We sell spare parts for small petrol cars, and the stock of carburettors for one family of 1.3 to 1.6 litre engines is running out.
We need a new twin-barrel downdraught carburettor that bolts on in its place.

1. Volume is 30,000 a year. Factory cost is to be 60 euros or less.
2. It must give clean, economical running in town, no stumble when the pedal is pressed quickly, and up to 70 litres of air a second at full power.
3. The manifold has four M8 studs at 48 x 94 mm and two inlets 39 mm apart on the long centreline. The car also needs a 5 mm tube connection for manifold vacuum.
4. The air cleaner sits on top, held by two M6 screws 89 mm apart. Their line lies 29 mm from the line of the barrels, on the side away from the throttle cable.
5. Petrol comes through a hose of 6 mm bore at 0.2 bar, with peaks of 0.3 bar.
6. The throttle cable has a 5 mm barrel nipple and a 13 mm grommet on its sheath. Full throttle is to take at most 35 mm of pull and 35 N. A driver may pull 60 N against the stop.
7. If the cable goes slack, the throttle must return to idle by itself. The car's own pull-off spring also needs a place to hook on.
8. Cold starts are by a hand choke cable (solid wire up to 2 mm, M4 sheath adjuster), with a raised idle.
9. Idle speed and mixture must be adjustable, and main and idle jets changeable, with the carburettor closed and on the engine.
10. Space is 135 mm above the manifold face and 240 mm across the line of the barrels by 215 mm along it. Outside the flange, parts may swing 10 mm below the face.
11. Mass is at most 1.8 kg.
12. It works under the bonnet at -30 to 100 °C, with petrol, splash and road salt.

**Design reasoning**

**Seventy litres a second, and town traffic too**

The air sets the barrels. Throats of 23 and 26 mm have 946 mm² between them, so 70 l/s passes at 74 m/s. The 23 mm throat alone would need 168 m/s, and its dynamic pressure would be 17 kPa instead of 3.3.

In town the flow is perhaps a quarter of that. Through both throats it makes only 0.2 kPa, a poor signal for metering fuel. Through the small one it makes 1.1 kPa. So the barrels open in turn: a 30 mm primary bore by the pedal, then a 34 mm secondary.

A mechanical link could open the second barrel, but a driver who floors the pedal at low speed would then lose the signal. I let venturi vacuum open it through a diaphragm capsule. A sprung blocking lever holds it shut until the primary has turned 50 of its 80 degrees.

**Where bowl and capsule can go**

Throttle, venturi and choke stand above one another in the primary barrel, and the choke lever reaches 121 mm. A bowl in that stack would add its 41 mm and break the 135 mm limit, so it stands beside the barrels.

The capsule is 66 mm across its shells and about 45 mm deep. Beyond the cable drum it would take the 211 mm width past 240. It therefore lies past the end of the barrel row, on an 83 mm rod. With that rod level, the rim would hang almost 30 mm below the manifold face. Sloping the rod up by 25 degrees lifts the whole capsule above the face.

**Two castings, drilled straight**

Body and cover are die-cast aluminium A380. Zinc casts well too, but the pair holds well over 100 cm³ of metal, and each 100 cm³ would gain 0.39 kg. That alone breaks 1.8 kg. Machining from solid cannot meet 60 euros.

The dies need draft, even walls (2.5 mm round the bowl) and 0.5 mm of stock on the joint faces. Fuel and air passages are straight drillings, crossed where they must turn and closed with soft aluminium plugs. The vacuum tube leans out from the flange to clear the stud's nut.

The venturis are separate zinc die castings. Cast in one with the body, the wall at the primary throat would be about 9 mm thick and prone to porosity. Each booster's spigot is pressed into its fuel well, and its arm holds the venturi down.

**Fuel level and jets**

At full power the engine burns about 8 cm³/s. A 1.8 mm needle seat passes about 11 cm³/s at 0.2 bar (7.3 m/s x 2.5 mm² x 0.6), but the needle's flats leave only 3.5 mm², which cuts it to about 9. At 0.3 bar the fuel pushes on the needle with 0.08 N. The float's centre is 32 mm from the hinge and the needle 6.6 mm, so under 2 g of lift holds it shut. The float is a welded acetal box on a brass arm.

Fuel stands about 9 mm below the main outlets. The main jets sit behind hexagon plugs low on the bowl, and the idle jets screw in from the sides, so all four change from outside. A needle screw trims the idle mixture.

To save the price of an enrichment valve, the secondary is simply jetted rich (1.5 mm against 1.2), since it works only under load.

**A throttle that shuts by itself**

The cable runs on a 22 mm quadrant, so 80 degrees takes 31 to 32 mm. The return spring gives 240 N mm at idle and 360 at full throttle, against shaft friction that I estimate at up to 190 near the shut end with the coils on bare steel. The blocking spring adds up to 255. Together that is 615 N mm, or 28 N on the cable before friction. A 25 mm quadrant would use all 35 mm of pull and ease this by only an eighth.

The drum is glass-filled nylon, which moulds the cable groove and nipple seat in one shot. Nylon creeps under a nut, so a sintered steel bush stands 0.1 mm proud of it and takes the clamping. The steel sleeves under the springs pass it on. Each carries a pressed-on acetal sleeve, 0.2 mm shorter, for the coils to rub on. The shafts are 8 mm steel in reamed bores. The brass throttle plates have wide screw holes, so that they centre themselves before tightening.

**Quick pedal, cold engine**

A cam on the primary shaft works a diaphragm pump. About 1.9 mm of stroke on 190 mm² gives 0.36 cm³. A spring in the plunger takes up a fast stroke and gives it out through a 0.4 mm jet.

The choke plate turns off centre in the primary horn. The cable shuts it through a light spring, so that air can push it partly open when the engine fires. A link from the same lever opens the throttle by about 9 degrees.

**Making thirty thousand sets**

- Jets, needle, seat and tubes are turned brass.
- Levers and brackets are steel sheet from dies, zinc plated against salt.
- The capsule shells are nylon, joined by an ultrasonic weld, which saves screws and a clamping ring.
- Diaphragms are moulded nitrile rubber, which stands petrol.
- Both barrels use the same design of booster, emulsion tube and idle jet, to hold down tooling cost.
- Standard screws, nuts, clips, washers, pins, balls, O-rings and hose are bought.

**Order of assembly**

Plugs and tubes go into the castings first, then jets, venturis and boosters. The shafts slide in and the plates are centred. Levers, springs and drum stack onto the primary shaft under one nut. The pump follows, then the float. The cover, built up with needle valve and choke, closes the bowl on a 1 mm card gasket with five M5 screws. The choke control, the bracket with its capsule, and the hose come last.

**Check against the brief**

1. Volume: cycle times and tool capacity to be worked out. Cost: not costed; parts, tools and assembly are to be added up against 60 euros.
2. Town running, pedal response and 70 l/s: to be tested. The capsule's diaphragm is 0.9 mm thick and stiff. I expect the secondary to open only about 40 of its 80 degrees at full power on the 1.6 litre engine, for a loss of about 4 kPa. It needs a thinner diaphragm or softer spring, to be worked out before release.
3. Manifold and vacuum tube: met, with 9 mm stud holes at 48 x 94 mm, bores 39 mm apart and a 5 mm tube.
4. Air cleaner: met, with M6 threads 89 mm apart, 29 mm out on the bowl side.
5. Fuel: hose fit met (6.4 mm tube); flow and shut-off to be tested.
6. Cable fit: met (5.2 mm nipple seat, 13 mm grommet hole). Travel: met, 31 to 32 of 35 mm. Force: **missed**. With the coils on bare steel, friction should bring the 28 N to between 45 and 62 N at full throttle. The acetal sleeves take off an amount still to be measured, but the primary shaft must also run in sealed ball bearings; friction may then take 155 N mm (35 x 22 - 615), to be measured. Still to be worked out are the bearings' size, the wider bosses, which run into the flange's pockets, and how the clip and wave washer are to bear on the inner rings alone. The 60 N pull: to be proof tested. The bracket sees about 90 MPa, but a 4 mm anchor pin, which takes both springs and the stop, would see about 300 MPa at its boss, most of it from the return spring's 50 N acting 27 mm out. If it broke, the throttle could stay open, so it is 5 mm thick, with the levers beside it cut back to clear it. The spring legs press on it at 6.5 mm instead of 7.3, which gives 300 x (4/5)³ x 7.3/6.5, or about 173 MPa. The pin's fatigue at its grooves, which run past the boss, is still to be worked out. The shorter arm also loads the shaft and coils up to an eighth harder, which the friction figures include.
7. Return to idle: **missed**. With the coils on bare steel the margin may be only 50 N mm (240 - 190), too thin for a throttle that must not stick; the acetal sleeves widen it by an amount to be measured, and the ball bearings must do the rest. Hooks for the pull-off spring: **missed** unless the car's spring has a straight shank of about 30 mm at its lower end, which the buyer has to tell us; if not, the lower eye must move.
8. Choke and raised idle: cable fit met (2.2 mm wire hole, 4.2 mm adjuster hole); cold starting to be tested. The raised idle has no adjustment of its own, and needs a screw if its speed is off.
9. Adjustment and jets: met, all from outside; the main jets' 5.9 mm heads pass the 7 mm plug holes.
10. Space: met, with 121 of 135 mm above the face, about 7.5 of 10 mm below it, and 211 x 190 of 240 x 215 mm in plan.
11. Mass: met, 1.5 of 1.8 kg before the ball bearings.
12. Heat, cold and salt: to be tested. Blackened or coppered steel would rust first, so the choke shaft, the sintered pieces, the plates under the bracket and the return spring are zinc plated too, and the clips, wave washer and wire screw are stainless. The sintered pieces have their pores sealed before plating, and both throttle springs are baked after it against brittleness.

Other points stay open. Each barrel has a single progression hole, and must get a second if the engine stumbles. With the idle jets 4 mm above the fuel, a car parked at more than about 7 degrees along the line of the barrels, or 12 across it, might seep. Petrol in a hot manifold is a fire risk, so they stand 7 mm above it, all that fits under the joint, with the choke's control lever cut back to leave them free. That brings the 7 degrees to about 12 (7 mm in 33) and the 12 to about 20; on steeper slopes they may still seep, so the fuel must stand lower or the idle passages rise into the cover. There is no inlet strainer; unless the buyer confirms a fuel filter in the car, one must be added. The choke rod's dust seal is only glued felt, whose hold in heat is to be tested. At one stud the vacuum port's cap must come off for a ring spanner, and at another the throttle must be held open.

The model that follows has neither the ball bearings nor a moved pull-off eye. Both points hold up its release, as does the capsule's stiff diaphragm.

design.py (build123d, millimetres) builds the pieces and their assembly, and ends with product, the parts list, where each made piece names the folder of its shop programs. Its other words: bodies: what moves as one, the first standing still; joins: how the copies of a body hold; joints: a tree, each at 0 in the pose drawn; after: joints that move first; holds_by: the pair that keeps a setting, or hand, or load; flexible: thin and springy; stops: copies that meet at the end of a range; loops: pins that close a linkage; followers: pushed along until they touch; springs: their two ends; order: each copy with the way it comes from, and how far; show: about six seconds of the product at work; stands: false if it is held, hung or bolted down; mounted: what a wall, door or bench holds; along: threaded on before the wire is fixed; tube: a soft hose that may be pinched shut; slings: cloth or cord fast to two bodies; bends: pressed aside as the other moves; part_of: the larger machine; in_place: wound, tied or threaded where it sits; yearly: how many are made in a year; spec: the ratings, loads, sizes and flows of such a product. Part 1 of 4:

FILE: design.py
"""Twin-barrel downdraught carburettor: a cable opens the primary barrel, venturi vacuum the secondary."""
from functools import cache
from math import acos, atan2, cos, degrees, dist, hypot, radians, sin, sqrt, tan
from typing import NamedTuple

from build123d import *


X, Y, Z = Vector(1, 0, 0), Vector(0, 1, 0), Vector(0, 0, 1)
CUT = Mode.SUBTRACT
PRIMARY, SECONDARY = SIDES = (1, -1)  # the sign of y
POINT = 0.6  # height of a 118 degree drill point, per mm of radius
STOCK = 0.5  # on the machined faces of the castings
COARSE = {2.5: 0.45, 3: 0.5, 4: 0.7, 5: 0.8, 6: 1}  # metric pitches
TIGHT = 0.05  # interference of pressed plugs and tubes
SHEAR = 0.1  # interference, a side, of the ultrasonic shear welds


def polar(r, angle, about=(0, 0)):
    return about[0] + r * cos(radians(angle)), about[1] + r * sin(radians(angle))


def turned(point, angle):
    return polar(hypot(*point), degrees(atan2(point[1], point[0])) + angle)


# Body
FLANGE_W, FLANGE_L, FLANGE_EDGE, FLANGE_T = 69.5, 115.5, 8, 11.5
STUD_X, STUD_Y, STUD_HOLE = 24, 47, 9  # mates with four M8 manifold studs
BARREL_Y, BARREL_R, MOUTH_R, TOP = 19.5, 21, 16.3, 75.5
BORE, BORE_H = {PRIMARY: 30, SECONDARY: 34}, 24
THROAT, THROAT_Z = {PRIMARY: 23, SECONDARY: 26}, 54
LIP, LIP_Z, KEY_Z = {PRIMARY: 14.25, SECONDARY: 14.7}, 31, 64.5  # the ledge and the keyway for each venturi
BOWL_X0, BOWL_X1, BOWL_Y, BOWL_Z, BOWL_FLOOR, WALL = -70, -33, 36.5, 32, 34.5, 2.5
BAY_X, BAY_W, BAY_Z = -86.5, 30, 57  # the bay for the needle and the float's hinge
RIM_Y = 43.5
OUTER_SCREWS = [(-72, -21.5), (-72, 15.5)]
SUNK_SCREWS = [(-39.5, -37.5), (-38.5, 32.5), (22, 0)]
POST_X, POSTS, REST_POST = 36, [(-20.5, 56), (-4, 56)], (-16, 41.5)

# Fuel circuits
JET_Y, JET_Z, PLUG_X = (-25, -11.5), 38.5, -74.5
JET_X, WELL_X, GALLERY_Z, ARM_Z, OUTLET_Z = -36.5, -28, 37, 67.5, 71.5
ORIFICE, WELL_WALL, SPIGOT_D = {PRIMARY: 1.2, SECONDARY: 1.5}, 7, 7  # the secondary opens only under load, and is jetted rich for it
GALLERY_Y, IDLE_Y, IDLE_Z = 34.5, 45.3, 69.5
PICKUP_Y, BLEED_Y, IDLE_SEAT_Y = 28.5, 36, 33.5
IDLE_CORD, IDLE_GAP = 2, 1.55  # the O-ring under each idle jet's head, and the gap that squeezes it by 22%
RISER_X, RISER_Y, RIB_Y, RIB_Z0, RIB_Z1 = -2, 40.5, 39.5, 55, 46.5
PORT_Y, PORT_Z, CHECK_Z = 45.5, 16.5, 40
MIXTURE_Z, MIXTURE_SEAT_Y, IDLE_PORT, LOCK_SPRING = 4.8, 37, 1.8, 8.8
PORT_AT, PORT_WAY = Vector(-21.5, -30.8, 15.8), Vector(-0.62, -0.31, 0.72).normalized()  # clear of the flange nut and its spanner
SIGNAL_AT, SIGNAL_Y = Vector(25, -21, 38.5), -3
SIGNAL_WAY = Vector(-0.66, 0.55, 0.51).normalized()  # toward the primary throat; its drill passes clear of the stop screw's lug
TUBE_D, TUBE_L, TUBE_IN = 5, 17, 6

# Cover
GASKET, COVER_Z, ROOF, CHANNEL_ROOF = 1, 76.5, 82.5, 81.8
DECK, DECK_T, TRAY, KERB, HORN_Z, HORN_R = 91.5, 2.5, 94, 98, 113, 17.7
OUTER_SEAT, SUNK_SEAT, LOCK_WASHER = 86.3, 83, 1.2
DECK_END, FILTER_X, FILTER_Y = 58.5, -29, 44.5  # mates with the air cleaner's two M6 screws
INLET_AT, INLET_WAY = Vector(-88.5, -25, 85.5), Vector(*polar(1, -97))
INLET_L, INLET_IN, INLET_D, INLET_SHANK, INLET_ID = 42, 9, 6.4, 8, 4.5  # mates with 6 mm fuel hose
FEED_X, FEED_Y, FEED_Z = -99.5, -4, 88.5
LID_PLUG, LID_Z, HUMP_X, HUMP_Y, HUMP_Z = (-61, 32.2), 86, -52, 38.5, 86.2

# Float valve
NEEDLE_X, SEAT_Z, SEAT_BORE, GUIDE_BORE, GUIDE_TOP = -73, 80, 1.8, 4.7, 81
HINGE_X, HINGE_Z, TONGUE_Z, FLOAT_RIM, FLOAT_DROP = -80, 73.9, 70.5, 72.3, 15
ARM_T, FLOAT_RIVETS = 0.6, [(16, -3.5), (16, 3.5)]
SKIRT, KEEPER_D, KEEPER_L, NEEDLE_FALL = 7.5, 5, 1.5, 2.5
FLOAT_X, FLOAT_Y, FLOAT_W, FLOAT_L, FLOAT_H = -48, -5, 23, 46, 23  # the fuel stands about 9 below the outlets, and 7 below the idle jets

# Throttles; lever outlines are in y and z about their shaft
SHAFT_Z, SHAFT_D, SHAFT_FLAT, CAM_FLAT, PLAY, BOSS_X, END_X = 14, 8, 2.2, 3, 0.06, 35, 34.5
THRUST_GAP = 0.6  # for the wave washer that draws each shaft's clip against its boss
SHUT, SWING, LAG = 10, 80, 50  # plate when shut, its turn, and the turn that frees the secondary
PLATE_T, PLATE_SCREW, SHEET = 1, 7, 2
PLATE_HOLE, PLATE_ROOM = 3.6, 0.4  # wide screw holes, and room at each end of its seat, let a plate centre itself in its bore
BLOCK_X, FAST_X, PRIMARY_X, LEVER_X, STUD_FLAT = 36.1, 38.3, 40.5, 39, 1.7  # blocking, fast-idle, primary and secondary lever
ANCHOR, ANCHOR_D, ANCHOR_L, ANCHOR_BOSS = (12, -7), 5, 45, 12  # pin for the springs and the full-throttle stop, and its boss
SPEED_SCREW, SPEED_L, TAB_V, TAB_COLLAR = (30, 15.5), 16, 6, 1.7
CRANK_R, CRANK_EYE, STOP_R = 9, 4.2, 2.5
HOLD_U, HOLD_V, NOSE_R, NOSE_ANGLE = 7.5, 7.5, 3, -35  # the blocking lever's nose presses the secondary's tab onto the stop screw
BLOCK_TAB, BLOCK_LIP, BLOCK_PITCH = 15.2, 2.5, 1.7  # the blocking spring's leg is hooked behind a lip on the lever's tab
STOP_AT, STOP_L, STOP_LUG = Vector(37.6, -BARREL_Y, SHAFT_Z + HOLD_V + SHEET / 2), 16, (-34.3, -27.3)  # the stop screw's tip and length; its lug in y
DRUM_X, DRUM_R, DRUM_W, DRUM_OFF, DRUM_PLATE = 92, 14, 7, 3.5, 1.5
BUSH_HEX, BUSH_L, DRUM_WASHER, SPRING_EYE = 12, DRUM_W + 0.1, 1.6, polar(19, 165)
CABLE_R, CABLE_RIM, CABLE_FROM, CABLE_TO, NIPPLE_ANGLE = 22, 24, -30, 78, -15  # quadrant for 32 mm of cable
BAR_R, BAR_ANGLE, BAR_W = 18, 203, 4
COIL_R, COIL_WIRE, COIL_PITCH = 9, 1.6, 2

# Accelerator pump
PUMP_X, PUMP_Y, PUMP_Z, PUMP_W, PUMP_R, PUMP_FLOOR, PUMP_SCREW = -53.5, 47, 50, 28, 10, 38.5, 10.5
RUBBER, SQUEEZED, SPRING_RECESS, PUMP_OUTLET_Z = 1, 0.8, 1, 57.5
PUMP_PIVOT, PUMP_LEVER_T, PLUNGER_D, PLUNGER_BORE, PLUNGER_L = (58.5, 37), 2.5, 7, 4, 13.4
TAPPET_D, TAPPET_OUT, OVERRIDE = 2.5, 2.6, 2.1
CAM_R, CAM_OFF, CAM_T = 10.5, 3.5, 4
INTAKE, NOZZLE, BALL_Z, BALL_D = polar(3.7, 225, (PUMP_X, PUMP_Z)), (-50, 25.9), 62, 2.5  # the spring's end coil keeps the inlet ball in
NOZZLE_Z, NOZZLE_D, NOZZLE_BORE, NOZZLE_R, PUMP_JET = 69.5, 3, 1, 4.5, 0.4

# Choke; lever outlines are in x and z about their pivot
CHOKE_X, CHOKE_Z, CHOKE_D, CHOKE_FLAT, CHOKE_Y, CHOKE_SWING = -5.5, 107, 6, 1.3, 41, 75
CHOKE_PIN, CHOKE_LEVER_T, CHOKE_SCREW, WIRE = polar(11, -37), 1.5, 8, 2.5
ARM_Y, CHOKE_ARM_T, DOG_R, DOG_W, DOG_ANGLE, RELIEF = 45.6, 1.2, 5.8, 3, -105, 28  # air turns the shut plate back by up to 28 degrees
ROD_Y, SEAL_T = 45.4, 3
PIVOT, CONTROL_Y, CONTROL_PIN, CONTROL_SWING, GATE_R = (-13, 62), 60, polar(19, -20), 41, 10
BARREL_AT = (-18, 30)
SHEATH_EAR, SHEATH_ANGLE = (-20.5, -28), 26  # the foot of the choke bracket's ear, from its screw, and the slope of the cable
LINK_PIN, LINK_T, FAST_IDLE = polar(12.5, -CONTROL_SWING / 2), 1.5, 11  # the link lifts the fast-idle lever by up to so many degrees

# Bracket and vacuum capsule
BRACKET_T, BRACKET_TOP, SHELF_Z, FORK_Y, FORK_ANGLE = 2.5, 78, 37, -63.5, 65
SHELF_STUDS, ANCHOR_SCREWS = [(59.5, -41.5), (69, -41.5)], [(51, -20), (59, -21.5)]
ROD_X, TILT, REACH, CAPSULE_R = 47.5, 25, 82, 33
NIPPLE_H, INDEX_ANGLE, ELBOW_H, HOSE_D = 21, -29, 24.5, 9
RIM_RIB_R, RIM_RIB_STEP, RIM_RIB_PAIR = CAPSULE_R + 2.3, 45, 5
CLAMP_H, DISC_H, DISC_T, DISC_R, GUIDE_H, FOOT_H, FEET = -4, -11.5, 0.8, 19, -20, -30, [(-11, -4), (11, -4)]
ROD_END, SPRING_TOP, CAPSULE_VENT, BEAD, LIP_H = -3, 14, (0, 12), 2, CLAMP_H + 1.6

CRANK = polar(CRANK_R, 270 - TILT + SWING / 2)
CRANK_STOP = turned((CRANK_R, -CRANK_EYE - STOP_R), 270 - TILT - SWING / 2)
CRANK_AT = Vector(ROD_X, -BARREL_Y + CRANK[0], SHAFT_Z + CRANK[1])
PULL = Vector(0, *polar(1, 180 - TILT))
CAPSULE = Plane(CRANK_AT + PULL * REACH, X, PULL)
NIPPLE = Plane((0, 0, NIPPLE_H), Z, -X)
FRONT = CAPSULE.location * Rot(Z=INDEX_ANGLE)
RIB_WAY = {s: Vector(WELL_X - RISER_X, s * (BLEED_Y - RIB_Y), RIB_Z0 - RIB_Z1).normalized() for s in SIDES}
HUMP = Plane((HUMP_X, HUMP_Y, HUMP_Z), X, (0, *polar(1, 2)))  # leans with its draft
SIGNAL_MOUTH = Vector(SIGNAL_AT.X, SIGNAL_Y, SIGNAL_AT.Z) - SIGNAL_WAY * 7
RIB_MOUTH = {s: Vector(RISER_X, s * RIB_Y, RIB_Z1) - RIB_WAY[s] * 7 for s in SIDES}


# ---- Features

class Drilling(NamedTuple):
    """A drilled hole: depth is that of its full diameter, core that of the lead that a casting die leaves for it."""
    at: tuple
    along: Vector
    d: float
    depth: float
    tap: float = 0
    tap_depth: float = 0
    pitch: float = 0
    ream: float = 0
    core: float = 0


class Thread(NamedTuple):
    """An outside thread along z, from its tip toward a shoulder; its relief groove or plain run-out is so many pitches long."""
    d: float
    pitch: float
    tip: float
    shoulder: float
    relief: float = 1.5
    groove: bool = True

    @property
    def way(self):
        return 1 if self.shoulder > self.tip else -1

    @property
    def end(self):
        return self.shoulder - self.way * self.relief * self.pitch

    @property
    def outline(self):
        r, lead, root = self.d / 2, 0.6 * self.pitch, self.d / 2 - 0.7 * self.pitch
        back = [(r, self.end), (root, self.end), (root, self.shoulder)] if self.groove else [(r, self.shoulder)]
        return [(r - lead, self.tip), (r, self.tip + self.way * lead), *back]


def shape(*corners):
    """A flat face through corners (x, y) or (x, y, radius)."""
    if sum(p[0] * q[1] - p[1] * q[0] for p, q in zip(corners, corners[1:] + corners[:1])) < 0:
        corners = corners[::-1]
    face = Face(Wire.make_polygon([c[:2] for c in corners]))
    for x, y, radius in (c for c in corners if len(c) == 3):
        face = face.fillet_2d(radius, [face.vertices().sort_by_distance((x, y, 0))[0]])
    return face


def box(x0, x1, y0, y1, radius=0):
    return shape(*[(x, y, radius)[:3 if radius else 2] for x, y in ((x0, y0), (x1, y0), (x1, y1), (x0, y1))])


def disc(radius, at=(0, 0)):
    return Pos(*at) * Face(Wire.make_circle(radius))


def level(z):
    return Plane.XY.offset(z)


def facing(at, along, x=None):
    return Plane(origin=Vector(at), x_dir=x, z_dir=Vector(along)).location


def pad(plane, face, height, draft=0, edge=0, mode=Mode.ADD):
    """Extrudes the face from the plane, narrowing by the draft, with its far edges rounded."""
    solid = Solid.extrude(face, Z * abs(height))
    if draft:
        solid = solid.draft(solid.faces().sort_by(Axis.Z)[1:-1], Plane.XY, draft)
    if edge:
        solid = solid.fillet(edge, solid.faces().sort_by(Axis.Z)[-1].edges())
    add(plane * (solid if height > 0 else solid.mirror(Plane.XY)), mode=mode)


def revolved(*profile):
    """Corners (r, z) or (r, z, radius), revolved about z."""
    return Solid.revolve(Plane.XZ * shape(*profile), 360, Axis.Z)


def lathe(*profile, at=Location(), mode=Mode.ADD):
    add(at * revolved(*profile), mode=mode)


def boss(end, along, d, length, draft=1.5, mode=Mode.ADD):
    """A drafted round boss, d across at its end."""
    lathe((0, 0), (d / 2, 0), (d / 2 + length * tan(radians(draft)), -length), (0, -length), at=facing(end, along), mode=mode)


def ridge(a, b, width, z0, z1, draft=2, edge=0):
    """An upright rib from a to b with a round top, drafted all round."""
    place, length, lean = Pos(*a, z0) * Rot(Z=degrees(atan2(b[1] - a[1], b[0] - a[0]))), dist(a, b), (z1 - z0) * tan(radians(draft))
    crown = width / 2 - lean
    arch = Solid.extrude(Plane.YZ * shape((-width / 2, 0), (width / 2, 0), (crown, z1 - z0, crown), (-crown, z1 - z0, crown)), X * length)
    ends = Solid.extrude(Plane.XZ.offset(-width) * shape((0, 0), (length, 0), (length - 2 * lean, 2 * (z1 - z0)), (2 * lean, 2 * (z1 - z0))), -Y * 2 * width)
    rib = (arch & ends).solid()
    if edge:
        rib = rib.fillet(edge, [e for face in rib.faces().sort_by(Axis.X)[::len(rib.faces()) - 1] for e in face.edges() if e.center().Z > 1])
    add(place * rib)


def bend(plane, a, b, angle, t, radius):
    """Adds the bend that leaves the sheet's edge a-b to the left, upward if the angle is positive. Gives the plane of the leg, with its origin at a."""
    a, b = plane.from_local_coords(a), plane.from_local_coords(b)
    up, way = plane.z_dir, (b - a).normalized()
    axis = Axis(a + up * (t + radius if angle > 0 else -radius), way * angle)
    add(Solid.revolve(Face(Wire.make_polygon([a, b, b + up * t, a + up * t])), abs(angle), axis))
    return Plane(Vector(Vertex(a).rotate(axis, abs(angle))), way, up.rotate(Axis((0, 0, 0), way), angle))


def drill(holes):
    tools = []
    for h in holes:
        r = (h.ream or h.d) / 2
        mouth = [(h.tap / 2, -2), (h.tap / 2, h.tap_depth), (r, h.tap_depth)] if h.tap else [(r, -2)]
        tools.append(facing(h.at, h.along) * revolved((0, -2), *mouth, (r, h.depth), (0, h.depth + POINT * r)))
    if tools:
        add(tools, mode=CUT)


def core_pins(holes):
    for h in (h for h in holes if h.core):
        boss(Vector(h.at) + h.along * h.core, h.along, h.d - 0.4 - 2 * h.core * tan(radians(1.2)), h.core + 1, 1.2, CUT)


def driver_slot(top, width, depth):
    pad(level(top), box(-10, 10, -width / 2, width / 2), -depth, mode=CUT)


def hexagon(across, radius=0):
    return shape(*[(*polar(across / sqrt(3), 60 * k), radius)[:3 if radius else 2] for k in range(6)])


def d_hole(angle, d=SHAFT_D, flat=SHAFT_FLAT, double=False):
    """The hole for a shaft with a flat that looks along the angle, or with two opposite ones."""
    return (Rot(Z=angle) * (disc(d / 2 + 0.03) & box(-flat - 0.05 if double else -d, flat + 0.05, -d, d))).face()


def wire(points, radius, d, bore=0):
    """Round wire or tube bent through the points."""
    with BuildPart() as part:
        with BuildLine() as path:
            FilletPolyline(*points, radius=radius)
        with BuildSketch(Plane(points[0], z_dir=Vector(points[1]) - Vector(points[0]))):
            Circle(d / 2)
            if bore:
                Circle(bore / 2, mode=CUT)
        sweep(path=path.line)
    return part.part


# ---- Body

PLUGS = [  # mouth of each plugged drilling, and the way in
    *[(Vector(WELL_X, s * GALLERY_Y, GALLERY_Z), -s * Y) for s in SIDES],
    *[(Vector(WELL_X, s * PICKUP_Y, TOP), -Z) for s in SIDES],
    *[(Vector(RISER_X, s * RISER_Y, 0), Z) for s in SIDES],
    (Vector(RISER_X, -PORT_Y, CHECK_Z), Y)]
SMALL_PLUGS = [*[(RIB_MOUTH[s] + RIB_WAY[s] * 1.5, RIB_WAY[s]) for s in SIDES], (SIGNAL_MOUTH, SIGNAL_WAY)]
COVER_PLUGS = [(Vector(FEED_X + 0.4, FEED_Y, FEED_Z), X), (Vector(*LID_PLUG, LID_Z), -Z)]
PUMP_SCREWS = [(a * PUMP_SCREW, b * PUMP_SCREW) for a in SIDES for b in SIDES]


def plug_seat(at, along, d=4, depth=3):
    return Drilling(at, along, d - 0.2, depth, ream=d)


def idle_drillings(s):
    """Idle jet, pick-up, air bleed, sloping passage and progression port of one barrel"""
    return [
        Drilling((WELL_X, s * IDLE_Y, IDLE_Z), -s * Y, 2, IDLE_Y - PICKUP_Y), Drilling((WELL_X, s * PICKUP_Y, TOP), -Z, 3.2, TOP - GALLERY_Z - 0.7, core=11),
        Drilling((WELL_X, s * BLEED_Y, TOP), -Z, 3, TOP - RIB_Z0 + 0.5), plug_seat((WELL_X, s * BLEED_Y, TOP), -Z),
        Drilling(RIB_MOUTH[s], RIB_WAY[s], 2.5, 34.5), plug_seat(RIB_MOUTH[s], RIB_WAY[s], 3, 4.5), Drilling((RISER_X, s * RISER_Y, PORT_Z + 2), -s * Y, 1.2, 8)]


SHAFT_BORES = [Drilling((BOSS_X, s * BARREL_Y, SHAFT_Z), -X, 7.8, 2 * BOSS_X + 1, ream=SHAFT_D, core=16) for s in SIDES]
SIGNAL_HOLE = Drilling(SIGNAL_MOUTH, SIGNAL_WAY, 2.6, 30)
ANCHOR_HOLE = Drilling((BOSS_X, BARREL_Y + ANCHOR[0], SHAFT_Z + ANCHOR[1]), -X, ANCHOR_D - 0.2, 13, ream=ANCHOR_D - 0.02, core=11)

BODY_HOLES = [
    *[Drilling((a * STUD_X, b * STUD_Y, 0), Z, STUD_HOLE, FLANGE_T, core=8.5) for a in SIDES for b in SIDES],
    *[Drilling((x, y, TOP), -Z, 4.2, 10.6, 5, 9.3, core=10) for x, y in OUTER_SCREWS + SUNK_SCREWS],
    *[Drilling((POST_X, y, z), -X, 4.2, 12, 5, 9.5, core=11) for y, z in POSTS],
    *[Drilling((PLUG_X, y, JET_Z), X, 7, 11.5, 8, 10, 1, core=6) for y in JET_Y],
    *[h for s in SIDES for h in (  # wells, idle jets, risers and progression ports
        Drilling((WELL_X, s * BARREL_Y, ARM_Z), -Z, 6.4, ARM_Z - GALLERY_Z + 1, core=31.2), Drilling((WELL_X, s * IDLE_Y, IDLE_Z), -s * Y, 5, IDLE_Y - IDLE_SEAT_Y, 6, 7, core=11),
        Drilling((RISER_X, s * RISER_Y, 0), Z, 3.6, RIB_Z1 + 0.5, core=11), Drilling((RISER_X, s * PORT_Y, PORT_Z), -s * Y, 6.8, 4.5, ream=7, core=4))],
    *[Drilling((WELL_X, s * BARREL_Y, ARM_Z), -Z, 6.8, 5.5, ream=SPIGOT_D) for s in SIDES],
    *SHAFT_BORES, *idle_drillings(PRIMARY), *idle_drillings(SECONDARY),
    # seats of the main jets, and the galleries to the wells
    *[h for y in JET_Y for h in (Drilling((JET_X - 1, y, JET_Z), X, 6, 1), Drilling((JET_X, y, JET_Z), X, 4.2, 8.6, 5, 7.3))],
    Drilling((WELL_X, GALLERY_Y, GALLERY_Z), -Y, 3.6, GALLERY_Y - JET_Y[1] - 0.5), Drilling((WELL_X, -GALLERY_Y, GALLERY_Z), Y, 3.6, GALLERY_Y - BARREL_Y - 0.5),
    # mixture screw and idle port
    Drilling((RISER_X, FLANGE_L / 2, MIXTURE_Z), -Y, 3.5, FLANGE_L / 2 - MIXTURE_SEAT_Y, 4, 11, 0.5), Drilling((RISER_X, MIXTURE_SEAT_Y, MIXTURE_Z), -Y, IDLE_PORT, 3.5),
    # manifold vacuum port, and the venturi signal for the capsule
    Drilling(PORT_AT, -PORT_WAY, 4.8, TUBE_IN + 0.5, ream=TUBE_D), Drilling(PORT_AT, -PORT_WAY, 2, 19),
    Drilling(SIGNAL_AT, Y, 4.8, TUBE_IN + 0.5, ream=TUBE_D), Drilling(SIGNAL_AT, Y, 2.5, SIGNAL_Y - SIGNAL_AT.Y + 0.5),
    SIGNAL_HOLE, plug_seat(SIGNAL_MOUTH, SIGNAL_WAY, 3),
    # pump: cover screws, inlet check, outlet check
    *[Drilling((PUMP_X + a, PUMP_Y, PUMP_Z + b), -Y, 2.5, 8.5, 3, 7.2) for a, b in PUMP_SCREWS],
    *[Drilling((INTAKE[0], PUMP_FLOOR + SPRING_RECESS, INTAKE[1]), -Y, d, SPRING_RECESS + depth) for d, depth in ((3, 2.6), (1.6, 6))],
    Drilling((NOZZLE[0], PUMP_FLOOR + SPRING_RECESS, PUMP_OUTLET_Z), -Y, 2, PUMP_FLOOR + SPRING_RECESS - NOZZLE[1] + 0.5),
    Drilling((*NOZZLE, TOP), -Z, 2.7, TOP - BALL_Z), Drilling((*NOZZLE, TOP), -Z, 2.8, TOP - NOZZLE_Z, ream=NOZZLE_D - 0.02), Drilling((*NOZZLE, BALL_Z), -Z, 1.6, BALL_Z - PUMP_OUTLET_Z),
    # the secondary's stop screw, spring anchor pin, choke pivot and its stop pin
    Drilling((STOP_AT.X, STOP_LUG[0], STOP_AT.Z), Y, 3.3, 10, 4, 8.6), ANCHOR_HOLE,
    Drilling((PIVOT[0], CONTROL_Y - 0.1, PIVOT[1]), -Y, 3.3, 10.5, 4, 9), Drilling((PIVOT[0], CONTROL_Y - 0.6, PIVOT[1] + GATE_R), -Y, 2.8, 9.4, ream=2.98),
    *[plug_seat(*p) for p in PLUGS]]

ROUND_WELL = [(-31.7, 29, 1.2), (-31.7, 26.5, 1.5), (WELL_X - WELL_WALL, 23, 3), (WELL_X - WELL_WALL, BARREL_Y - WELL_WALL, 6.5), (-25, BARREL_Y - WELL_WALL, 4),
              (-22, 14.6, 1.5), (-19, 14.6, 1.5), (-14.5, 5.8, 12)]  # this wall keeps the fuel from the boosters, right up to the joint

BOWL_ROOM = [(BOWL_X0 + WALL, BOWL_Y - WALL, 7), (BOWL_X0 + WALL, WALL - BOWL_Y, 7), (-46, WALL - BOWL_Y, 4), (-37, -32.5, 3),
             *[(x, -y, r) for x, y, r in ROUND_WELL], (-7.8, 0, 1.4), *ROUND_WELL[::-1],
             (-42.5, 29, 2.5), (-42.5, BOWL_Y - WALL, 1.5), (-47.4, BOWL_Y - WALL, 1.5), (-47.4, 23.2, 2.5), (-52.6, 23.2, 2.5), (-52.6, BOWL_Y - WALL, 1.5)]
BAY_ROOM = box(BAY_X + WALL, BOWL_X0 + 8, FEED_Y - 10, FEED_Y + 10, 1.5)


def seat_radius(z):
    """Of the tapered seat for a venturi."""
    return MOUTH_R - (TOP - z) * tan(radians(1))


def flange_pockets():
    with BuildSketch() as pockets:
        add(box(3.5 - FLANGE_W / 2, FLANGE_W / 2 - 3.5, 3.5 - FLANGE_L / 2, FLANGE_L / 2 - 3.5))
        add([disc(BORE[s] / 2 + 3.3, (0, s * BARREL_Y)) for s in SIDES], mode=CUT)
        add([box(a * (STUD_X - 7.5), a * 50, b * (STUD_Y - 7.5), b * 70, 7.5) for a in SIDES for b in SIDES], mode=CUT)
        add([box(RISER_X - 4, RISER_X + 4, -70, 70), box(-6, 6, -8, 8)], mode=CUT)
    return [Face(f.outer_wire().offset_2d(-1.2).offset_2d(1.2)) for f in pockets.sketch.faces()]


def rail(corners, reach, edge=0, sides=SIDES):
    """An outline in x and z, drafted from the middle plane out to each side."""
    for s in sides:
        pad(Plane.XZ, shape(*corners), -s * reach, 1, edge)


def screw_lug(x, y, angle, neck):
    """A lug under the rim for a cover screw, with a neck that is drafted toward the angle."""
    half = [(2, 62.6), (5, 68.5, 3), (5, TOP + 3)]
    lathe((0, 62.4), *half, (0, TOP + 3), at=Pos(x, y))
    pad(Plane((x, y, 0), polar(1, angle - 90), polar(1, angle + 180)), shape((0, 62.3), *[(s * (c[0] + 0.05), *c[1:]) for s in SIDES for c in half[::s]]), neck, -3)


def anchor_boss():  # its lower half hangs in a pocket of the flange
    _, y, z = ANCHOR_HOLE.at
    with BuildPart() as half:
        ridge((19, -y), (33, -y), ANCHOR_BOSS + 0.6, -z - 0.5, ANCHOR_BOSS / 2 - z, 3)
    return Rot(X=180) * half.part


def signal_rib():  # its back runs along the sloping passage, and its end is square to the drill
    slope = degrees(atan2(SIGNAL_WAY.Z, SIGNAL_WAY.Y))
    with BuildPart() as rib:
        pad(Plane.YZ.offset(5), Pos(SIGNAL_MOUTH.Y, SIGNAL_MOUTH.Z) * Rot(Z=slope) * box(-3.3, 26, -3.6, 3.6, 3.3), 30, 1.2)
        split(bisect_by=Plane(SIGNAL_MOUTH, z_dir=SIGNAL_WAY))
        split(bisect_by=Plane(SIGNAL_MOUTH, z_dir=X - SIGNAL_WAY * SIGNAL_WAY.X).offset(3.5), keep=Keep.BOTTOM)
    return rib.part


@cache
def body_casting():
    over = TOP + 2.5
    with BuildPart() as body:
        # flange: a drafted edge under a step with a slightly crowned top
        pad(level(FLANGE_EDGE), box(-FLANGE_W / 2, FLANGE_W / 2, -FLANGE_L / 2, FLANGE_L / 2, 10), -FLANGE_EDGE - STOCK, 1.5)
        pad(level(FLANGE_EDGE), box(1.2 - FLANGE_W / 2, FLANGE_W / 2 - 1.2, 1.2 - FLANGE_L / 2, FLANGE_L / 2 - 1.2, 9), 4, 20)
        lathe((0, FLANGE_T), (70, FLANGE_T - 1.4), (70, 15), (0, 15), mode=CUT)
        # barrels, the web between them and the shaft bosses
        for s in SIDES:
            lathe((0, 9), (26.5, 9), (21.7, 13, 5), (21.3, 21.5, 2), (20, 23, 2), (20, 44, 20), (BARREL_R, 56, 20), (BARREL_R, over), (0, over), at=Pos(0, s * BARREL_Y))
            boss((BOSS_X, s * BARREL_Y, SHAFT_Z), X, 13, 20)
            boss((-END_X, s * BARREL_Y, SHAFT_Z), -X, 13, 20)
        pad(level(9), box(-7, 7, -8, 8), over - 9)
        # top of the anchor pin's boss, with the rib on which the speed screw lands
        y, top, landing = ANCHOR_HOLE.at[1], ANCHOR_HOLE.at[2] + ANCHOR_BOSS / 2 + 0.4, SHAFT_Z + TAB_V + SHEET + LOCK_SPRING - SPEED_L + 0.3
        pad(Plane.YZ.offset(10), shape((BARREL_Y, 6.5), (y + 6.5, 6.5), (y + 6.2, landing - 0.05, 0.9), (y + 0.8, landing + 0.05), (y - 1.5, top), (BARREL_Y, top + 0.3)), BOSS_X - 10.6, 1)
        boss((LEVER_X + SHEET, CRANK_STOP[0] - BARREL_Y, SHAFT_Z + CRANK_STOP[1]), X, 2 * STOP_R - 0.1, 28)
        pad(Plane.YZ.offset(12), shape((-BARREL_Y, 9), (-31.5, 9), (-31, 19), (-BARREL_Y, 19.5)), 20.5, 1.5)
        pad(Plane.YZ.offset(12), box(STOP_LUG[0] - 0.45, STOP_LUG[1] + 0.45, SHAFT_Z + CRANK_STOP[1], STOP_AT.Z + 4.5, 1.2), STOP_AT.X - 8, 1)
        # float bowl with the needle bay and the bosses of the jet plugs; its bottom is drafted toward them
        pad(level(over), shape((BOWL_X0, -BOWL_Y, 9), (BOWL_X1, -BOWL_Y, 4.5), (BOWL_X1, BOWL_Y, 4.5), (BOWL_X0, BOWL_Y, 9)), BOWL_Z - over, edge=4)
        pad(Plane.XZ.offset(-BOWL_Y), box(-39.5, -25, 25, 61), 4.6, 3, mode=CUT)
        pad(Plane.YZ.offset(BOWL_X0 + 1), shape((FEED_Y - BAY_W / 2, over + 3), (FEED_Y - BAY_W / 2, BAY_Z, 6), (FEED_Y + BAY_W / 2, BAY_Z, 6), (FEED_Y + BAY_W / 2, over + 3)), BAY_X - BOWL_X0 - 1, 1.5, 2.5)
        for y in JET_Y:
            boss((PLUG_X, y, JET_Z), -X, 12.2, 9, 3)
        pad(Plane.YZ.offset(BOWL_X0 + 1), box(JET_Y[0] - 0.5, JET_Y[0] + 3.5, JET_Z, 66), -3.5, 3, 0.8)
        pad(Plane((BOWL_X1 - 4, 0, BOWL_Z), Y, (sin(radians(1)), 0, 1)), box(-40, 40, 0, 40), -3, mode=CUT)
        for (x, y), angle, neck in zip(OUTER_SCREWS + SUNK_SCREWS, (180, 180, -90, 90, 0), (4, 4, 4, 4, 17)):
            screw_lug(x, y, angle, neck)
        # walls of the wells, rim, and the ribs and bosses that carry the idle passages
        rail([(-38, BOWL_Z - 0.1), (-24, BOWL_Z - 0.35), (-24, over), (-38, over)], GALLERY_Y - 2.7)
        rail([(-30, BOWL_Z - 0.3), (-5, BOWL_Z - 0.8), (-5, over), (-30, over)], BARREL_Y + 2.5)
        rail([(-30, 61.5), (-12, 61.5), (-12, over), (-30, over)], BARREL_Y + 5.5)
        rail([(-38, 70.5), (RISER_X, 70.5), (RISER_X, over), (-38, over)], RIM_Y)
        rail([(WELL_X - 4.1, RIB_Z0), (WELL_X + 3.8, RIB_Z0 - 2), (WELL_X + 3.8, IDLE_Z - 1), (WELL_X + 5.7, IDLE_Z), (WELL_X + 5.7, over), (WELL_X - 5.7, over), (WELL_X - 5.7, IDLE_Z), (WELL_X - 4.1, IDLE_Z - 1)], BLEED_Y + 4)
        rail([(-33.5, RIB_Z0 + 5.2), (-33.5, RIB_Z0 - 1.6), (4.5, RIB_Z1 - 5.6), (4.5, RIB_Z1 + 1.3)], RIM_Y, 2.2)
        for s in SIDES:
            pad(level(9), shape((RISER_X - 4.6, s * 30), (RISER_X - 3.8, s * (RISER_Y + 4), 3.7), (RISER_X + 3.8, s * (RISER_Y + 4), 3.7), (RISER_X + 4.6, s * 30)), over - 9)
            boss((WELL_X, s * IDLE_Y, IDLE_Z), s * Y, 11.2, 22, 1)
            boss((WELL_X, s * GALLERY_Y, GALLERY_Z), s * Y, 6.4, 4, 3)
            pad(Plane.XZ.offset(-s * 33), shape((RISER_X - 6.3, 8.2), (RISER_X + 6.3, 8.2), (RISER_X + 5.2, PORT_Z + 5.5, 5), (RISER_X - 5.2, PORT_Z + 5.5, 5)), -s * (PORT_Y - 33), 1.5)
        boss((RISER_X, -PORT_Y, CHECK_Z), -Y, 7.3, 10, 2)
        pad(Plane(PORT_AT, Y - PORT_WAY * PORT_WAY.Y, PORT_WAY), shape((-4.3, -4, 3.9), (9, -4.3), (9, 4.3), (-4.3, 4, 3.9)), -13)
        # bracket posts, and the boss and rib of the vacuum signal
        for y, z in POSTS:
            boss((POST_X, y, z), X, 8.8, 30, 0.7)
        boss((POST_X, *REST_POST), X, 6.6, 22, 0.8)
        pad(Plane.XZ.offset(-SIGNAL_AT.Y), shape((5, 34.55), (29, 34.85, 3.6), (29, 42.15, 3.6), (5, 42.45)), SIGNAL_AT.Y - SIGNAL_Y - 3.5)
        add(signal_rib())
        # pump housing, choke pivot and its stop
        pad(Plane.XZ.offset(-28), box(PUMP_X - 14.5, PUMP_X + 14.5, PUMP_Z - 14.5, PUMP_Z + 14.5, 4), 28 - PUMP_Y, 1.5)
        boss((PIVOT[0], CONTROL_Y - 0.1, PIVOT[1]), Y, 8, 31, 1)
        pad(Plane.XZ.offset(-29), box(PIVOT[0] - 3.4, PIVOT[0] + 3.4, PIVOT[1], over + 3), 29.6 - CONTROL_Y, 1)
        split(bisect_by=level(TOP + STOCK), keep=Keep.BOTTOM)
        # cores from above: bowl, seats of venturis, boosters and hinge pin
        top = level(TOP + STOCK)
        pad(top, shape(*BOWL_ROOM), BOWL_FLOOR - TOP - STOCK, 1, mode=CUT)
        pad(top, BAY_ROOM, BAY_Z + 3 - TOP - STOCK, 2.5, mode=CUT)
        pad(top, box(HINGE_X - 1.6, HINGE_X + 1.6, FEED_Y - 12.2, FEED_Y + 12.2), HINGE_Z - 1.5 - TOP - STOCK, 1, mode=CUT)
        for s in SIDES:
            r = BORE[s] / 2
            lathe((0, -1), (r - 0.25, -1), (r - 0.62, BORE_H + 1), (LIP[s], LIP_Z), (seat_radius(LIP_Z), LIP_Z), (seat_radius(over), over), (0, over), at=Pos(0, s * BARREL_Y), mode=CUT)
            pad(top, box(WELL_X, -12, s * BARREL_Y - 3.5, s * BARREL_Y + 3.5), ARM_Z - TOP - STOCK, 2, mode=CUT)
            pad(level(ARM_Z), box(-19.5, -12, s * BARREL_Y - 2.6, s * BARREL_Y + 2.6), KEY_Z - ARM_Z - 0.2, 2, mode=CUT)
            boss((WELL_X, s * BARREL_Y, ARM_Z), -Z, 10.3, TOP + 1 - ARM_Z, mode=CUT)
        boss((12, 0, 66), -Z, 4.5, 11, 2, CUT)
        # ribs on the bowl's floor for the gallery and the main jets
        ridge((WELL_X, -16), (WELL_X, 16), 6.4, BOWL_FLOOR - 1, GALLERY_Z + 3.2)
        for y in JET_Y:
            ridge((JET_X - 0.2, y), (WELL_X + 2.5, y), 7.4, BOWL_FLOOR - 1, JET_Z + 3.9)
        # cores from below and from the sides
        for pocket in flange_pockets():
            pad(level(-STOCK), pocket, 7.6, 3, mode=CUT)
        add(anchor_boss())
        boss((PUMP_X, PUMP_FLOOR + SPRING_RECESS, PUMP_Z), -Y, 2 * PUMP_R - 0.9, 10, 3, CUT)
        boss((PUMP_X, PUMP_FLOOR, PUMP_Z), -Y, 8.3, 2, 3, CUT)
        core_pins([*BODY_HOLES, *[h._replace(at=(-END_X, *h.at[1:]), along=X) for h in SHAFT_BORES]])
    return body.part


def make_body():
    with BuildPart() as body:
        add(body_casting())
        split(bisect_by=level(TOP), keep=Keep.BOTTOM)
        split(bisect_by=Plane.XY)
        for s in SIDES:
            pad(Plane.XY, disc(BORE[s] / 2, (0, s * BARREL_Y)), BORE_H, mode=CUT)
        drill(BODY_HOLES)
    return body.part


# ---- Cover and gasket

DECK_PLAN = [(-43, -29), (-46.7, -33, 4), (-46.5, -42.5, 7), (-28, -51.5, 10), (4, -52.5, 25), (23, -36, 30), (34.5, -6, 25), (34.5, 12, 25), (27, 42, 25),
             (14, DECK_END, 15), (-14, DECK_END, 15), (-34, 48, 10), (-46.5, 36, 7), (-45.5, 27.5, 4), (-43, 24)]
KERB_PLAN = [(-32, -20, 18), (-20, -37, 22), (0, -41.5, 12), (12, -28), (4, 0), (17, 28), (13, 53, 9), (-12, 53, 12), (-32, 24, 20)]
VENTS, VENT_ROOF = [(-23, 11), (-23.5, 2.5)], 88.5
LINK_SLOT = box(1.3, 7.7, 42.4, 50.9, 1.5)
INLET_BORE, FEED_BORE = Drilling(INLET_AT + X * 0.6, Y, 6.5, 23, core=18), Drilling((FEED_X, FEED_Y, FEED_Z), X, 3.6, NEEDLE_X - FEED_X, core=15.5)
COVER_HOLES = [
    *[Drilling((x, y, COVER_Z), Z, 5.5, 10, core=4.5) for x, y in OUTER_SCREWS + SUNK_SCREWS],
    *[Drilling((FILTER_X, s * FILTER_Y, DECK), -Z, 5, 10.5, 6, 9, core=10) for s in SIDES],
    INLET_BORE, FEED_BORE, Drilling(INLET_AT, -INLET_WAY, 7.8, INLET_IN + 2, ream=INLET_SHANK), Drilling((NEEDLE_X, FEED_Y, SEAT_Z), Z, 7, 12.5, 8, 7.5, 1, core=12),
    Drilling((CHOKE_X, CHOKE_Y, CHOKE_Z), -Y, 5.8, 48, ream=CHOKE_D), Drilling(HUMP.origin, -HUMP.z_dir, 4.2, 9.5, 5, 8.2), *[plug_seat(*p) for p in COVER_PLUGS]]


@cache
def joint_face():
    """The outline that body, gasket and cover share."""
    with BuildSketch() as face:
        add([box(BOWL_X0, BOWL_X1 + 10, -BOWL_Y, BOWL_Y, 9), box(BAY_X, BOWL_X0 + 5, FEED_Y - BAY_W / 2, FEED_Y + BAY_W / 2, 2.5)])
        add([box(-37.5, RISER_X, -RIM_Y, RIM_Y), box(0, SUNK_SCREWS[2][0], -5, 5), *[disc(5, at) for at in OUTER_SCREWS + SUNK_SCREWS]])
        add([disc(BARREL_R, (0, s * BARREL_Y)) for s in SIDES])
    return face.sketch.face()


@cache
def vented_room():
    """The room over the wells, in plan."""
    with BuildSketch() as room:
        add([box(-33.5, -12, -26, 26, 2), box(-32, -12, -39.5, 39.5, 3.5)])
        add([disc(MOUTH_R + 5, (0, s * BARREL_Y)) for s in SIDES], mode=CUT)
        fillet(room.vertices().filter_by(lambda v: v.X > -15), 1.5)
    return room.sketch.face()


def make_cover_gasket():
    with BuildPart() as gasket:
        with BuildSketch():
            add(Face(joint_face().outer_wire().offset_2d(0.6)))
            add([box(BOWL_X0 + WALL, -30, 3 - BOWL_Y, BOWL_Y - 3, 7), BAY_ROOM, vented_room()], mode=CUT)
            add([disc(5.7, at) for at in OUTER_SCREWS + SUNK_SCREWS])
            add([disc(MOUTH_R, (0, s * BARREL_Y)) for s in SIDES] + [disc(2.55, at) for at in OUTER_SCREWS + SUNK_SCREWS], mode=CUT)
        extrude(amount=GASKET)
    return gasket.part

@cache
def cover_casting():
    foot, under = level(COVER_Z - STOCK), DECK - DECK_T
    with BuildPart() as cover:
        # lid of the bowl, with its rib, hump and screw bosses
        pad(foot, joint_face(), 2.5)
        pad(foot, shape((-69, -35.5, 8.5), (-38, -35.5, 6), (-38, 6, 6), (-69, 6, 6)), 8.7, 3, 5)
        pad(foot, shape((-69, -1, 2), (-38, -1, 2), (-38, 36, 2), (-69, 36, 6)), LID_Z - foot.origin.Z, 3, 1)
        pad(foot, box(BAY_X + 0.5, -60, FEED_Y - 13.5, FEED_Y + 13.5, 2), 8.5, 3, 1)
        ridge((-68, -1), (-41, -1), 5, 82, 88)
        with Locations((HUMP_X, 0, 0)):
            add(Solid.make_loft([(Plane.XZ.offset(-y) * shape((-w, 80), (w, 80), (w - 1, top, w - 1.5), (1 - w, top, w - 1.5))).outer_wire() for y, w, top in ((4, 6, 85.5), (HUMP_Y - 2, 7.3, 91))]))
        ridge((HUMP_X, HUMP_Y - 6), (HUMP_X, HUMP_Y + (HUMP_Z - COVER_Z + STOCK) * tan(radians(2))), 15, COVER_Z - STOCK, 91.3)
        for at in OUTER_SCREWS:
            boss((*at, OUTER_SEAT), Z, 9.4, OUTER_SEAT - COVER_Z + STOCK)
        # crossed bosses of the fuel inlet
        ridge((-87.5, INLET_AT.Y - 0.3), (-87.5, 11), 16.5, COVER_Z - STOCK, 97.6, edge=2)
        ridge((FEED_X, FEED_Y), (NEEDLE_X, FEED_Y), 15, COVER_Z - STOCK, 97.2, edge=2)
        lathe((0, 80), (7.4, 80), (6.8, 97, 3), (0, 97), at=Pos(NEEDLE_X + 0.5, FEED_Y))
        # skirt and the deck for the air cleaner
        pad(level(under), shape((-42.5, -36), (-37.7, -RIM_Y - 0.4), (RISER_X + 0.4, -RIM_Y - 0.4), (RISER_X + 0.4, RIM_Y + 0.4), (-37.7, RIM_Y + 0.4), (-42.5, 30)), COVER_Z - STOCK - under, 1.5)
        pad(foot, box(-43.4, -38, -33, 28), DECK - foot.origin.Z, 1.5)
        for s, corner in ((SECONDARY, box(-47, -38, -BOWL_Y, -28)), (PRIMARY, shape((-47, 23), (-47, 35.7), (-44.5, 38), (-38, 38), (-38, 23)))):
            loft([level(COVER_Z - STOCK) * corner, level(under + 0.3) * Pos(0.3, s * 0.15) * corner])  # under the deck's corners
        pad(level(under), box(5, SUNK_SCREWS[2][0], -5.4, 5.4), COVER_Z - STOCK - under, 1.5)
        for at in SUNK_SCREWS:
            lathe((0, 76), (5.1, 76), (5.3, 81), (6.8, 82), (7, under), (0, under), at=Pos(*at))
        for s in SIDES:
            boss((0, s * BARREL_Y, COVER_Z - STOCK), -Z, 2 * BARREL_R + 0.1, under - COVER_Z + STOCK)
            lathe((0, 78.5), (4, 78.5), (4.2, 81), (5, 81.5), (5.3, under), (0, under), at=Pos(FILTER_X, s * FILTER_Y))
        pad(level(under), shape(*DECK_PLAN), DECK_T)
        # kerb, air horns, vent ribs and the bosses of the choke shaft
        pad(level(DECK), shape(*KERB_PLAN), KERB - DECK, 2)
        pad(level(KERB), Face(shape(*KERB_PLAN).outer_wire().offset_2d(-1.9)), TRAY - KERB, 3, mode=CUT)
        for s in SIDES:
            lathe((0, DECK), (HORN_R + 1.9, DECK), (HORN_R + 0.4, DECK + 1.5), (HORN_R, HORN_Z), (0, HORN_Z), at=Pos(0, s * BARREL_Y))
        pad(level(DECK), box(-11.5, 5, -7.5, 7.5), HORN_Z - DECK - 0.5, 2)
        ridge((CHOKE_X, 30), (CHOKE_X, CHOKE_Y + 0.3), 13, DECK, HORN_Z - 0.2, 1.5)
        ridge((-31.5, -20), (-16, -6), 8, DECK, 107.5, edge=0.8)
        ridge((-19, -8.5), (-12.5, -2), 8.6, DECK, 118, 1.5, 0.8)
        pad(level(DECK), shape((-21, -13), (-16.8, -16.5), (-12, -8)), 12, 2)
        ridge((-27, 24.5), (-13, 15), 7, DECK, 103.5, edge=0.8)
        # bores, counterbores, vent openings and the slot for the choke rod
        for s in SIDES:
            lathe((0, 75), (MOUTH_R, 75), (MOUTH_R - 0.45, 95), (MOUTH_R, HORN_Z), (MOUTH_R + 0.2, 120), (0, 120), at=Pos(0, s * BARREL_Y), mode=CUT)
        for at in SUNK_SCREWS:
            boss((*at, SUNK_SEAT), -Z, 10.4, 10, 3, CUT)
        for at in VENTS:
            boss((*at, VENT_ROOF), -Z, 8.6, 5.7, 3, CUT)
        pad(level(TRAY), LINK_SLOT, under - TRAY, 3, mode=CUT)
        # rooms underneath
        pad(foot, shape((-64, -32.5, 3), (-48, -32.5, 3), (-43, -28, 3), (-30, -28, 2), (-30, 25, 2), (-47, 25, 1.5), (-47, 29, 1.5), (-64, 29, 2)), 4.5, 8, mode=CUT)
        pad(foot, box(-62, -30, -26, 25, 3), ROOF - foot.origin.Z, 4, mode=CUT)
        pad(foot, BAY_ROOM, SEAT_Z - foot.origin.Z, 4, mode=CUT)
        pad(foot, vented_room(), VENT_ROOF - foot.origin.Z, 2.5, mode=CUT)
        pad(foot, box(NOZZLE[0] - 3, -12, NOZZLE[1] - 2.2, NOZZLE[1] + 2.2, 1.5), CHANNEL_ROOF - foot.origin.Z, 4, mode=CUT)
        pad(foot, box(-40.5, -30, -24, 21, 2), VENT_ROOF - foot.origin.Z, 2.5, mode=CUT)
        pad(foot, box(-93.5, -88, 0.5, 8.5, 1.5), 17, 2.5, mode=CUT)
        pad(foot, box(-97, -92.5, FEED_Y - 4.5, FEED_Y + 4.5, 1.5), 7, 3, mode=CUT)
        pad(foot, box(HUMP_X - 5, HUMP_X + 5, 20, 33, 2), CHANNEL_ROOF - foot.origin.Z, 4, mode=CUT)
        for at in ((11.5, 0), (-8, 0), (-7.5, 39.6), (-7.5, -39.6)):
            boss((*at, VENT_ROOF), Z, 3.3, 13, 2, CUT)
        pad(foot, Pos(-22, -11.3) * Rot(Z=42) * box(-7.5, 7.5, -2.3, 2.3, 2), 102 - foot.origin.Z, 1.3, mode=CUT)
        core_pins(COVER_HOLES)
    return cover.part


def make_cover():
    with BuildPart() as cover:
        add(cover_casting())
        split(bisect_by=level(COVER_Z))
        drill(COVER_HOLES)
    return cover.part


# ---- Jets, plugs and tubes; threads stand at their major diameter

def made_round(profile, slot=None, holes=()):
    """A turned piece from its outline (r, z), with a screwdriver slot (top, width, depth) and drilled holes."""
    with BuildPart() as part:
        lathe(*profile)
        if slot:
            driver_slot(*slot)
        drill(holes)
    return part.part


VENTURI_TOP, KEY_X, BOOSTER_R, SPIGOT_Z, SPIGOT_R = ARM_Z - 0.1, -19.3, 7.6, 63, (SPIGOT_D + 0.03) / 2
VENTURI_HOLES = [SIGNAL_HOLE._replace(at=SIGNAL_MOUTH + SIGNAL_WAY * 25.5 - Y * BARREL_Y, depth=9)]


def venturi_casting(s):  # its key lies under the booster's arm
    top, throat = VENTURI_TOP, THROAT[s] / 2
    with BuildPart() as venturi:
        pad(level(top), box(KEY_X, -12, -2.45, 2.45), KEY_Z - top, 2)
        lathe((0, LIP_Z), (seat_radius(LIP_Z) - 0.09, LIP_Z), (seat_radius(top) - 0.09, top), (0, top))
        lathe((0, LIP_Z), (LIP[s], LIP_Z), (throat, THROAT_Z), (throat + 0.4, 61, 8), (seat_radius(top) - 1, top), (0, top), mode=CUT)
    return venturi.part


def make_primary_venturi():
    with BuildPart() as venturi:
        add(venturi_casting(PRIMARY))
        drill(VENTURI_HOLES)
    return venturi.part


def make_secondary_venturi():
    return venturi_casting(SECONDARY)


BOOSTER_HOLES = [Drilling((WELL_X, 0, 81), -Z, 5, 19, 6, 7.5, core=16.5), Drilling((BOOSTER_R, 0, OUTLET_Z), -X, 2.5, BOOSTER_R - WELL_X - 1.5), plug_seat((BOOSTER_R, 0, OUTLET_Z), -X, 3, 3.6)]


@cache
def booster_casting():
    with BuildPart() as booster:
        lathe((6.2, 55), (7.2, 55), (BOOSTER_R, OUTLET_Z), (7.4, TOP), (6, TOP), (4.5, OUTLET_Z + 1), (4.45, OUTLET_Z))
        for end in (TOP, ARM_Z):
            pad(level(OUTLET_Z), box(WELL_X, -6, -3.1, 3.1), end - OUTLET_Z, 2)
        lathe((0, SPIGOT_Z), (SPIGOT_R + 0.25, SPIGOT_Z), (SPIGOT_R + 0.4, ARM_Z), (4.85, ARM_Z), (5, OUTLET_Z), (4.7, 81), (0, 81), at=Pos(WELL_X, 0))
        core_pins(BOOSTER_HOLES)
    return booster.part


def make_booster():  # its machined spigot is pressed into the well, and its arm holds the venturi down
    with BuildPart() as booster:
        add(booster_casting())
        pad(level(ARM_Z), (disc(6, (WELL_X, 0)) - disc(SPIGOT_R, (WELL_X, 0))).face(), SPIGOT_Z - ARM_Z, mode=CUT)
        drill(BOOSTER_HOLES)
    return booster.part


EMULSION_THREAD, MAIN_JET_THREAD, JET_PLUG_THREAD = Thread(6, 1, -5.5, 0), Thread(5, 0.8, -4.2, 2.5 * POINT, 2), Thread(8, 1, -7, 0, 1, False)
PLUG_HEX, SEAT_HEX, NEEDLE_HEX = 11, 10, 4
IDLE_JET_THREAD, MIXTURE_THREAD = Thread(6, 1, -5.3 - IDLE_GAP, 0, 1, False), Thread(4, 0.5, -18, 0, 4, False)
EMULSION_SLOT, MAIN_JET_SLOT, IDLE_JET_SLOT, MIXTURE_SLOT = (3, 1, 1.2), (4.6, 1, 1.2), (4, 1, 1.5), (3.5, 1, 1.3)
EMULSION_BORE, IDLE_NOSE = Drilling((0, 0, -29), Z, 2.5, 21), IDLE_SEAT_Y - IDLE_Y - IDLE_GAP
EMULSION_HOLES = [Drilling((0, 0, EMULSION_SLOT[0]), -Z, 1.7, 11), *[Drilling((1.75, 0, z), -X, 1, 4) for z in (-20.5, -23.5, -26.5)]]
MAIN_JET_HOLES = {s: [Drilling((0, 0, MAIN_JET_THREAD.tip), Z, d, depth) for d, depth in ((2.5, 4.2), (ORIFICE[s], 9.3))] for s in SIDES}
IDLE_JET_BORE, IDLE_JET_HOLES = Drilling((0, 0, IDLE_NOSE - 1.3 * POINT), Z, 0.55, 3.2), [Drilling((2, 0, IDLE_NOSE + 2.5), -X, 1.5, 4.5)]


def make_emulsion_tube():  # with a 1.7 air jet in its head
    tip = EMULSION_BORE.at[2]
    return made_round([(0, tip), (1.75, tip), (1.75, EMULSION_THREAD.tip), *EMULSION_THREAD.outline, (4, 0), (4, 2.7), (3.7, 3), (0, 3)], EMULSION_SLOT, [EMULSION_BORE, *EMULSION_HOLES])


def main_jet(s):
    seat = 2.95 * POINT
    return made_round([(0, MAIN_JET_THREAD.tip), *MAIN_JET_THREAD.outline, (2.5, 2.5 * POINT), (2.95, seat), (2.95, 4.3), (2.65, 4.6), (0, 4.6)], MAIN_JET_SLOT, MAIN_JET_HOLES[s])


def make_main_jet():
    return main_jet(PRIMARY)


def make_secondary_jet():
    return main_jet(SECONDARY)


def make_idle_jet():  # 0.55 orifice; the nose seats in the drilling
    tip = IDLE_JET_BORE.at[2]
    return made_round([(0, tip), (1.2, tip), (2, IDLE_NOSE - 0.5 * POINT), (2, IDLE_JET_THREAD.tip), *IDLE_JET_THREAD.outline, (4.75, 0), (4.75, 3.6), (4.35, 4), (0, 4)], IDLE_JET_SLOT, [IDLE_JET_BORE, *IDLE_JET_HOLES])


def make_mixture_screw():
    tip = MIXTURE_SEAT_Y - 1.5 - FLANGE_L / 2 - LOCK_SPRING
    return made_round([(0, tip), (IDLE_PORT / 2 - 0.4, tip), (1.25, tip + 2.9), (1.25, MIXTURE_THREAD.tip), *MIXTURE_THREAD.outline, (3.5, 0), (3.5, 3.2), (3.2, 3.5), (0, 3.5)], MIXTURE_SLOT)


def make_jet_plug():
    with BuildPart() as plug:
        pad(Plane.XY, hexagon(PLUG_HEX), 5)
        lathe((5.3, 5), (6.5, 4.3), (6.5, 5), mode=CUT)
        lathe((0, JET_PLUG_THREAD.tip), *JET_PLUG_THREAD.outline, (0, 0))
    return plug.part


PLUG_L, BLEED_HOLE = 2.4, Drilling((0, 0, 2.4), -Z, 1.2, 2.9)


def plug_outline(d):
    r = (d + (TIGHT if d > 3 else 0.04)) / 2
    return [(0, 0), (r, 0), (r, PLUG_L - 0.3), (r - 0.3, PLUG_L), (0, PLUG_L)]


def make_passage_plug():
    return made_round(plug_outline(4))


def make_small_plug():
    return made_round(plug_outline(3))


def make_port_plug():
    return made_round(plug_outline(7))


def make_air_bleed():
    return made_round(plug_outline(4), holes=[BLEED_HOLE])


def make_vacuum_tube():  # its knurled shank and its bead
    r, end = (TUBE_D + TIGHT) / 2, TUBE_L - TUBE_IN
    return made_round([(1.5, -TUBE_IN), (r - 0.3, -TUBE_IN), (r, 0.5 - TUBE_IN), (r, end - 3), (r + 0.25, end - 2.2), (r + 0.25, end - 1.4), (r - 0.4, end), (1.5, end)])


def make_inlet_tube():  # its knurled shank and its bead
    r, shank, end, bore = INLET_D / 2, (INLET_SHANK + TIGHT) / 2, INLET_L - INLET_IN, INLET_ID / 2
    return made_round([(bore, -INLET_IN), (shank - 0.3, -INLET_IN), (shank, 0.7 - INLET_IN), (shank, 0), (r, 0), (r, end - 6), (r + 0.4, end - 4.5), (r + 0.4, end - 3), (r - 0.3, end), (bore, end)])
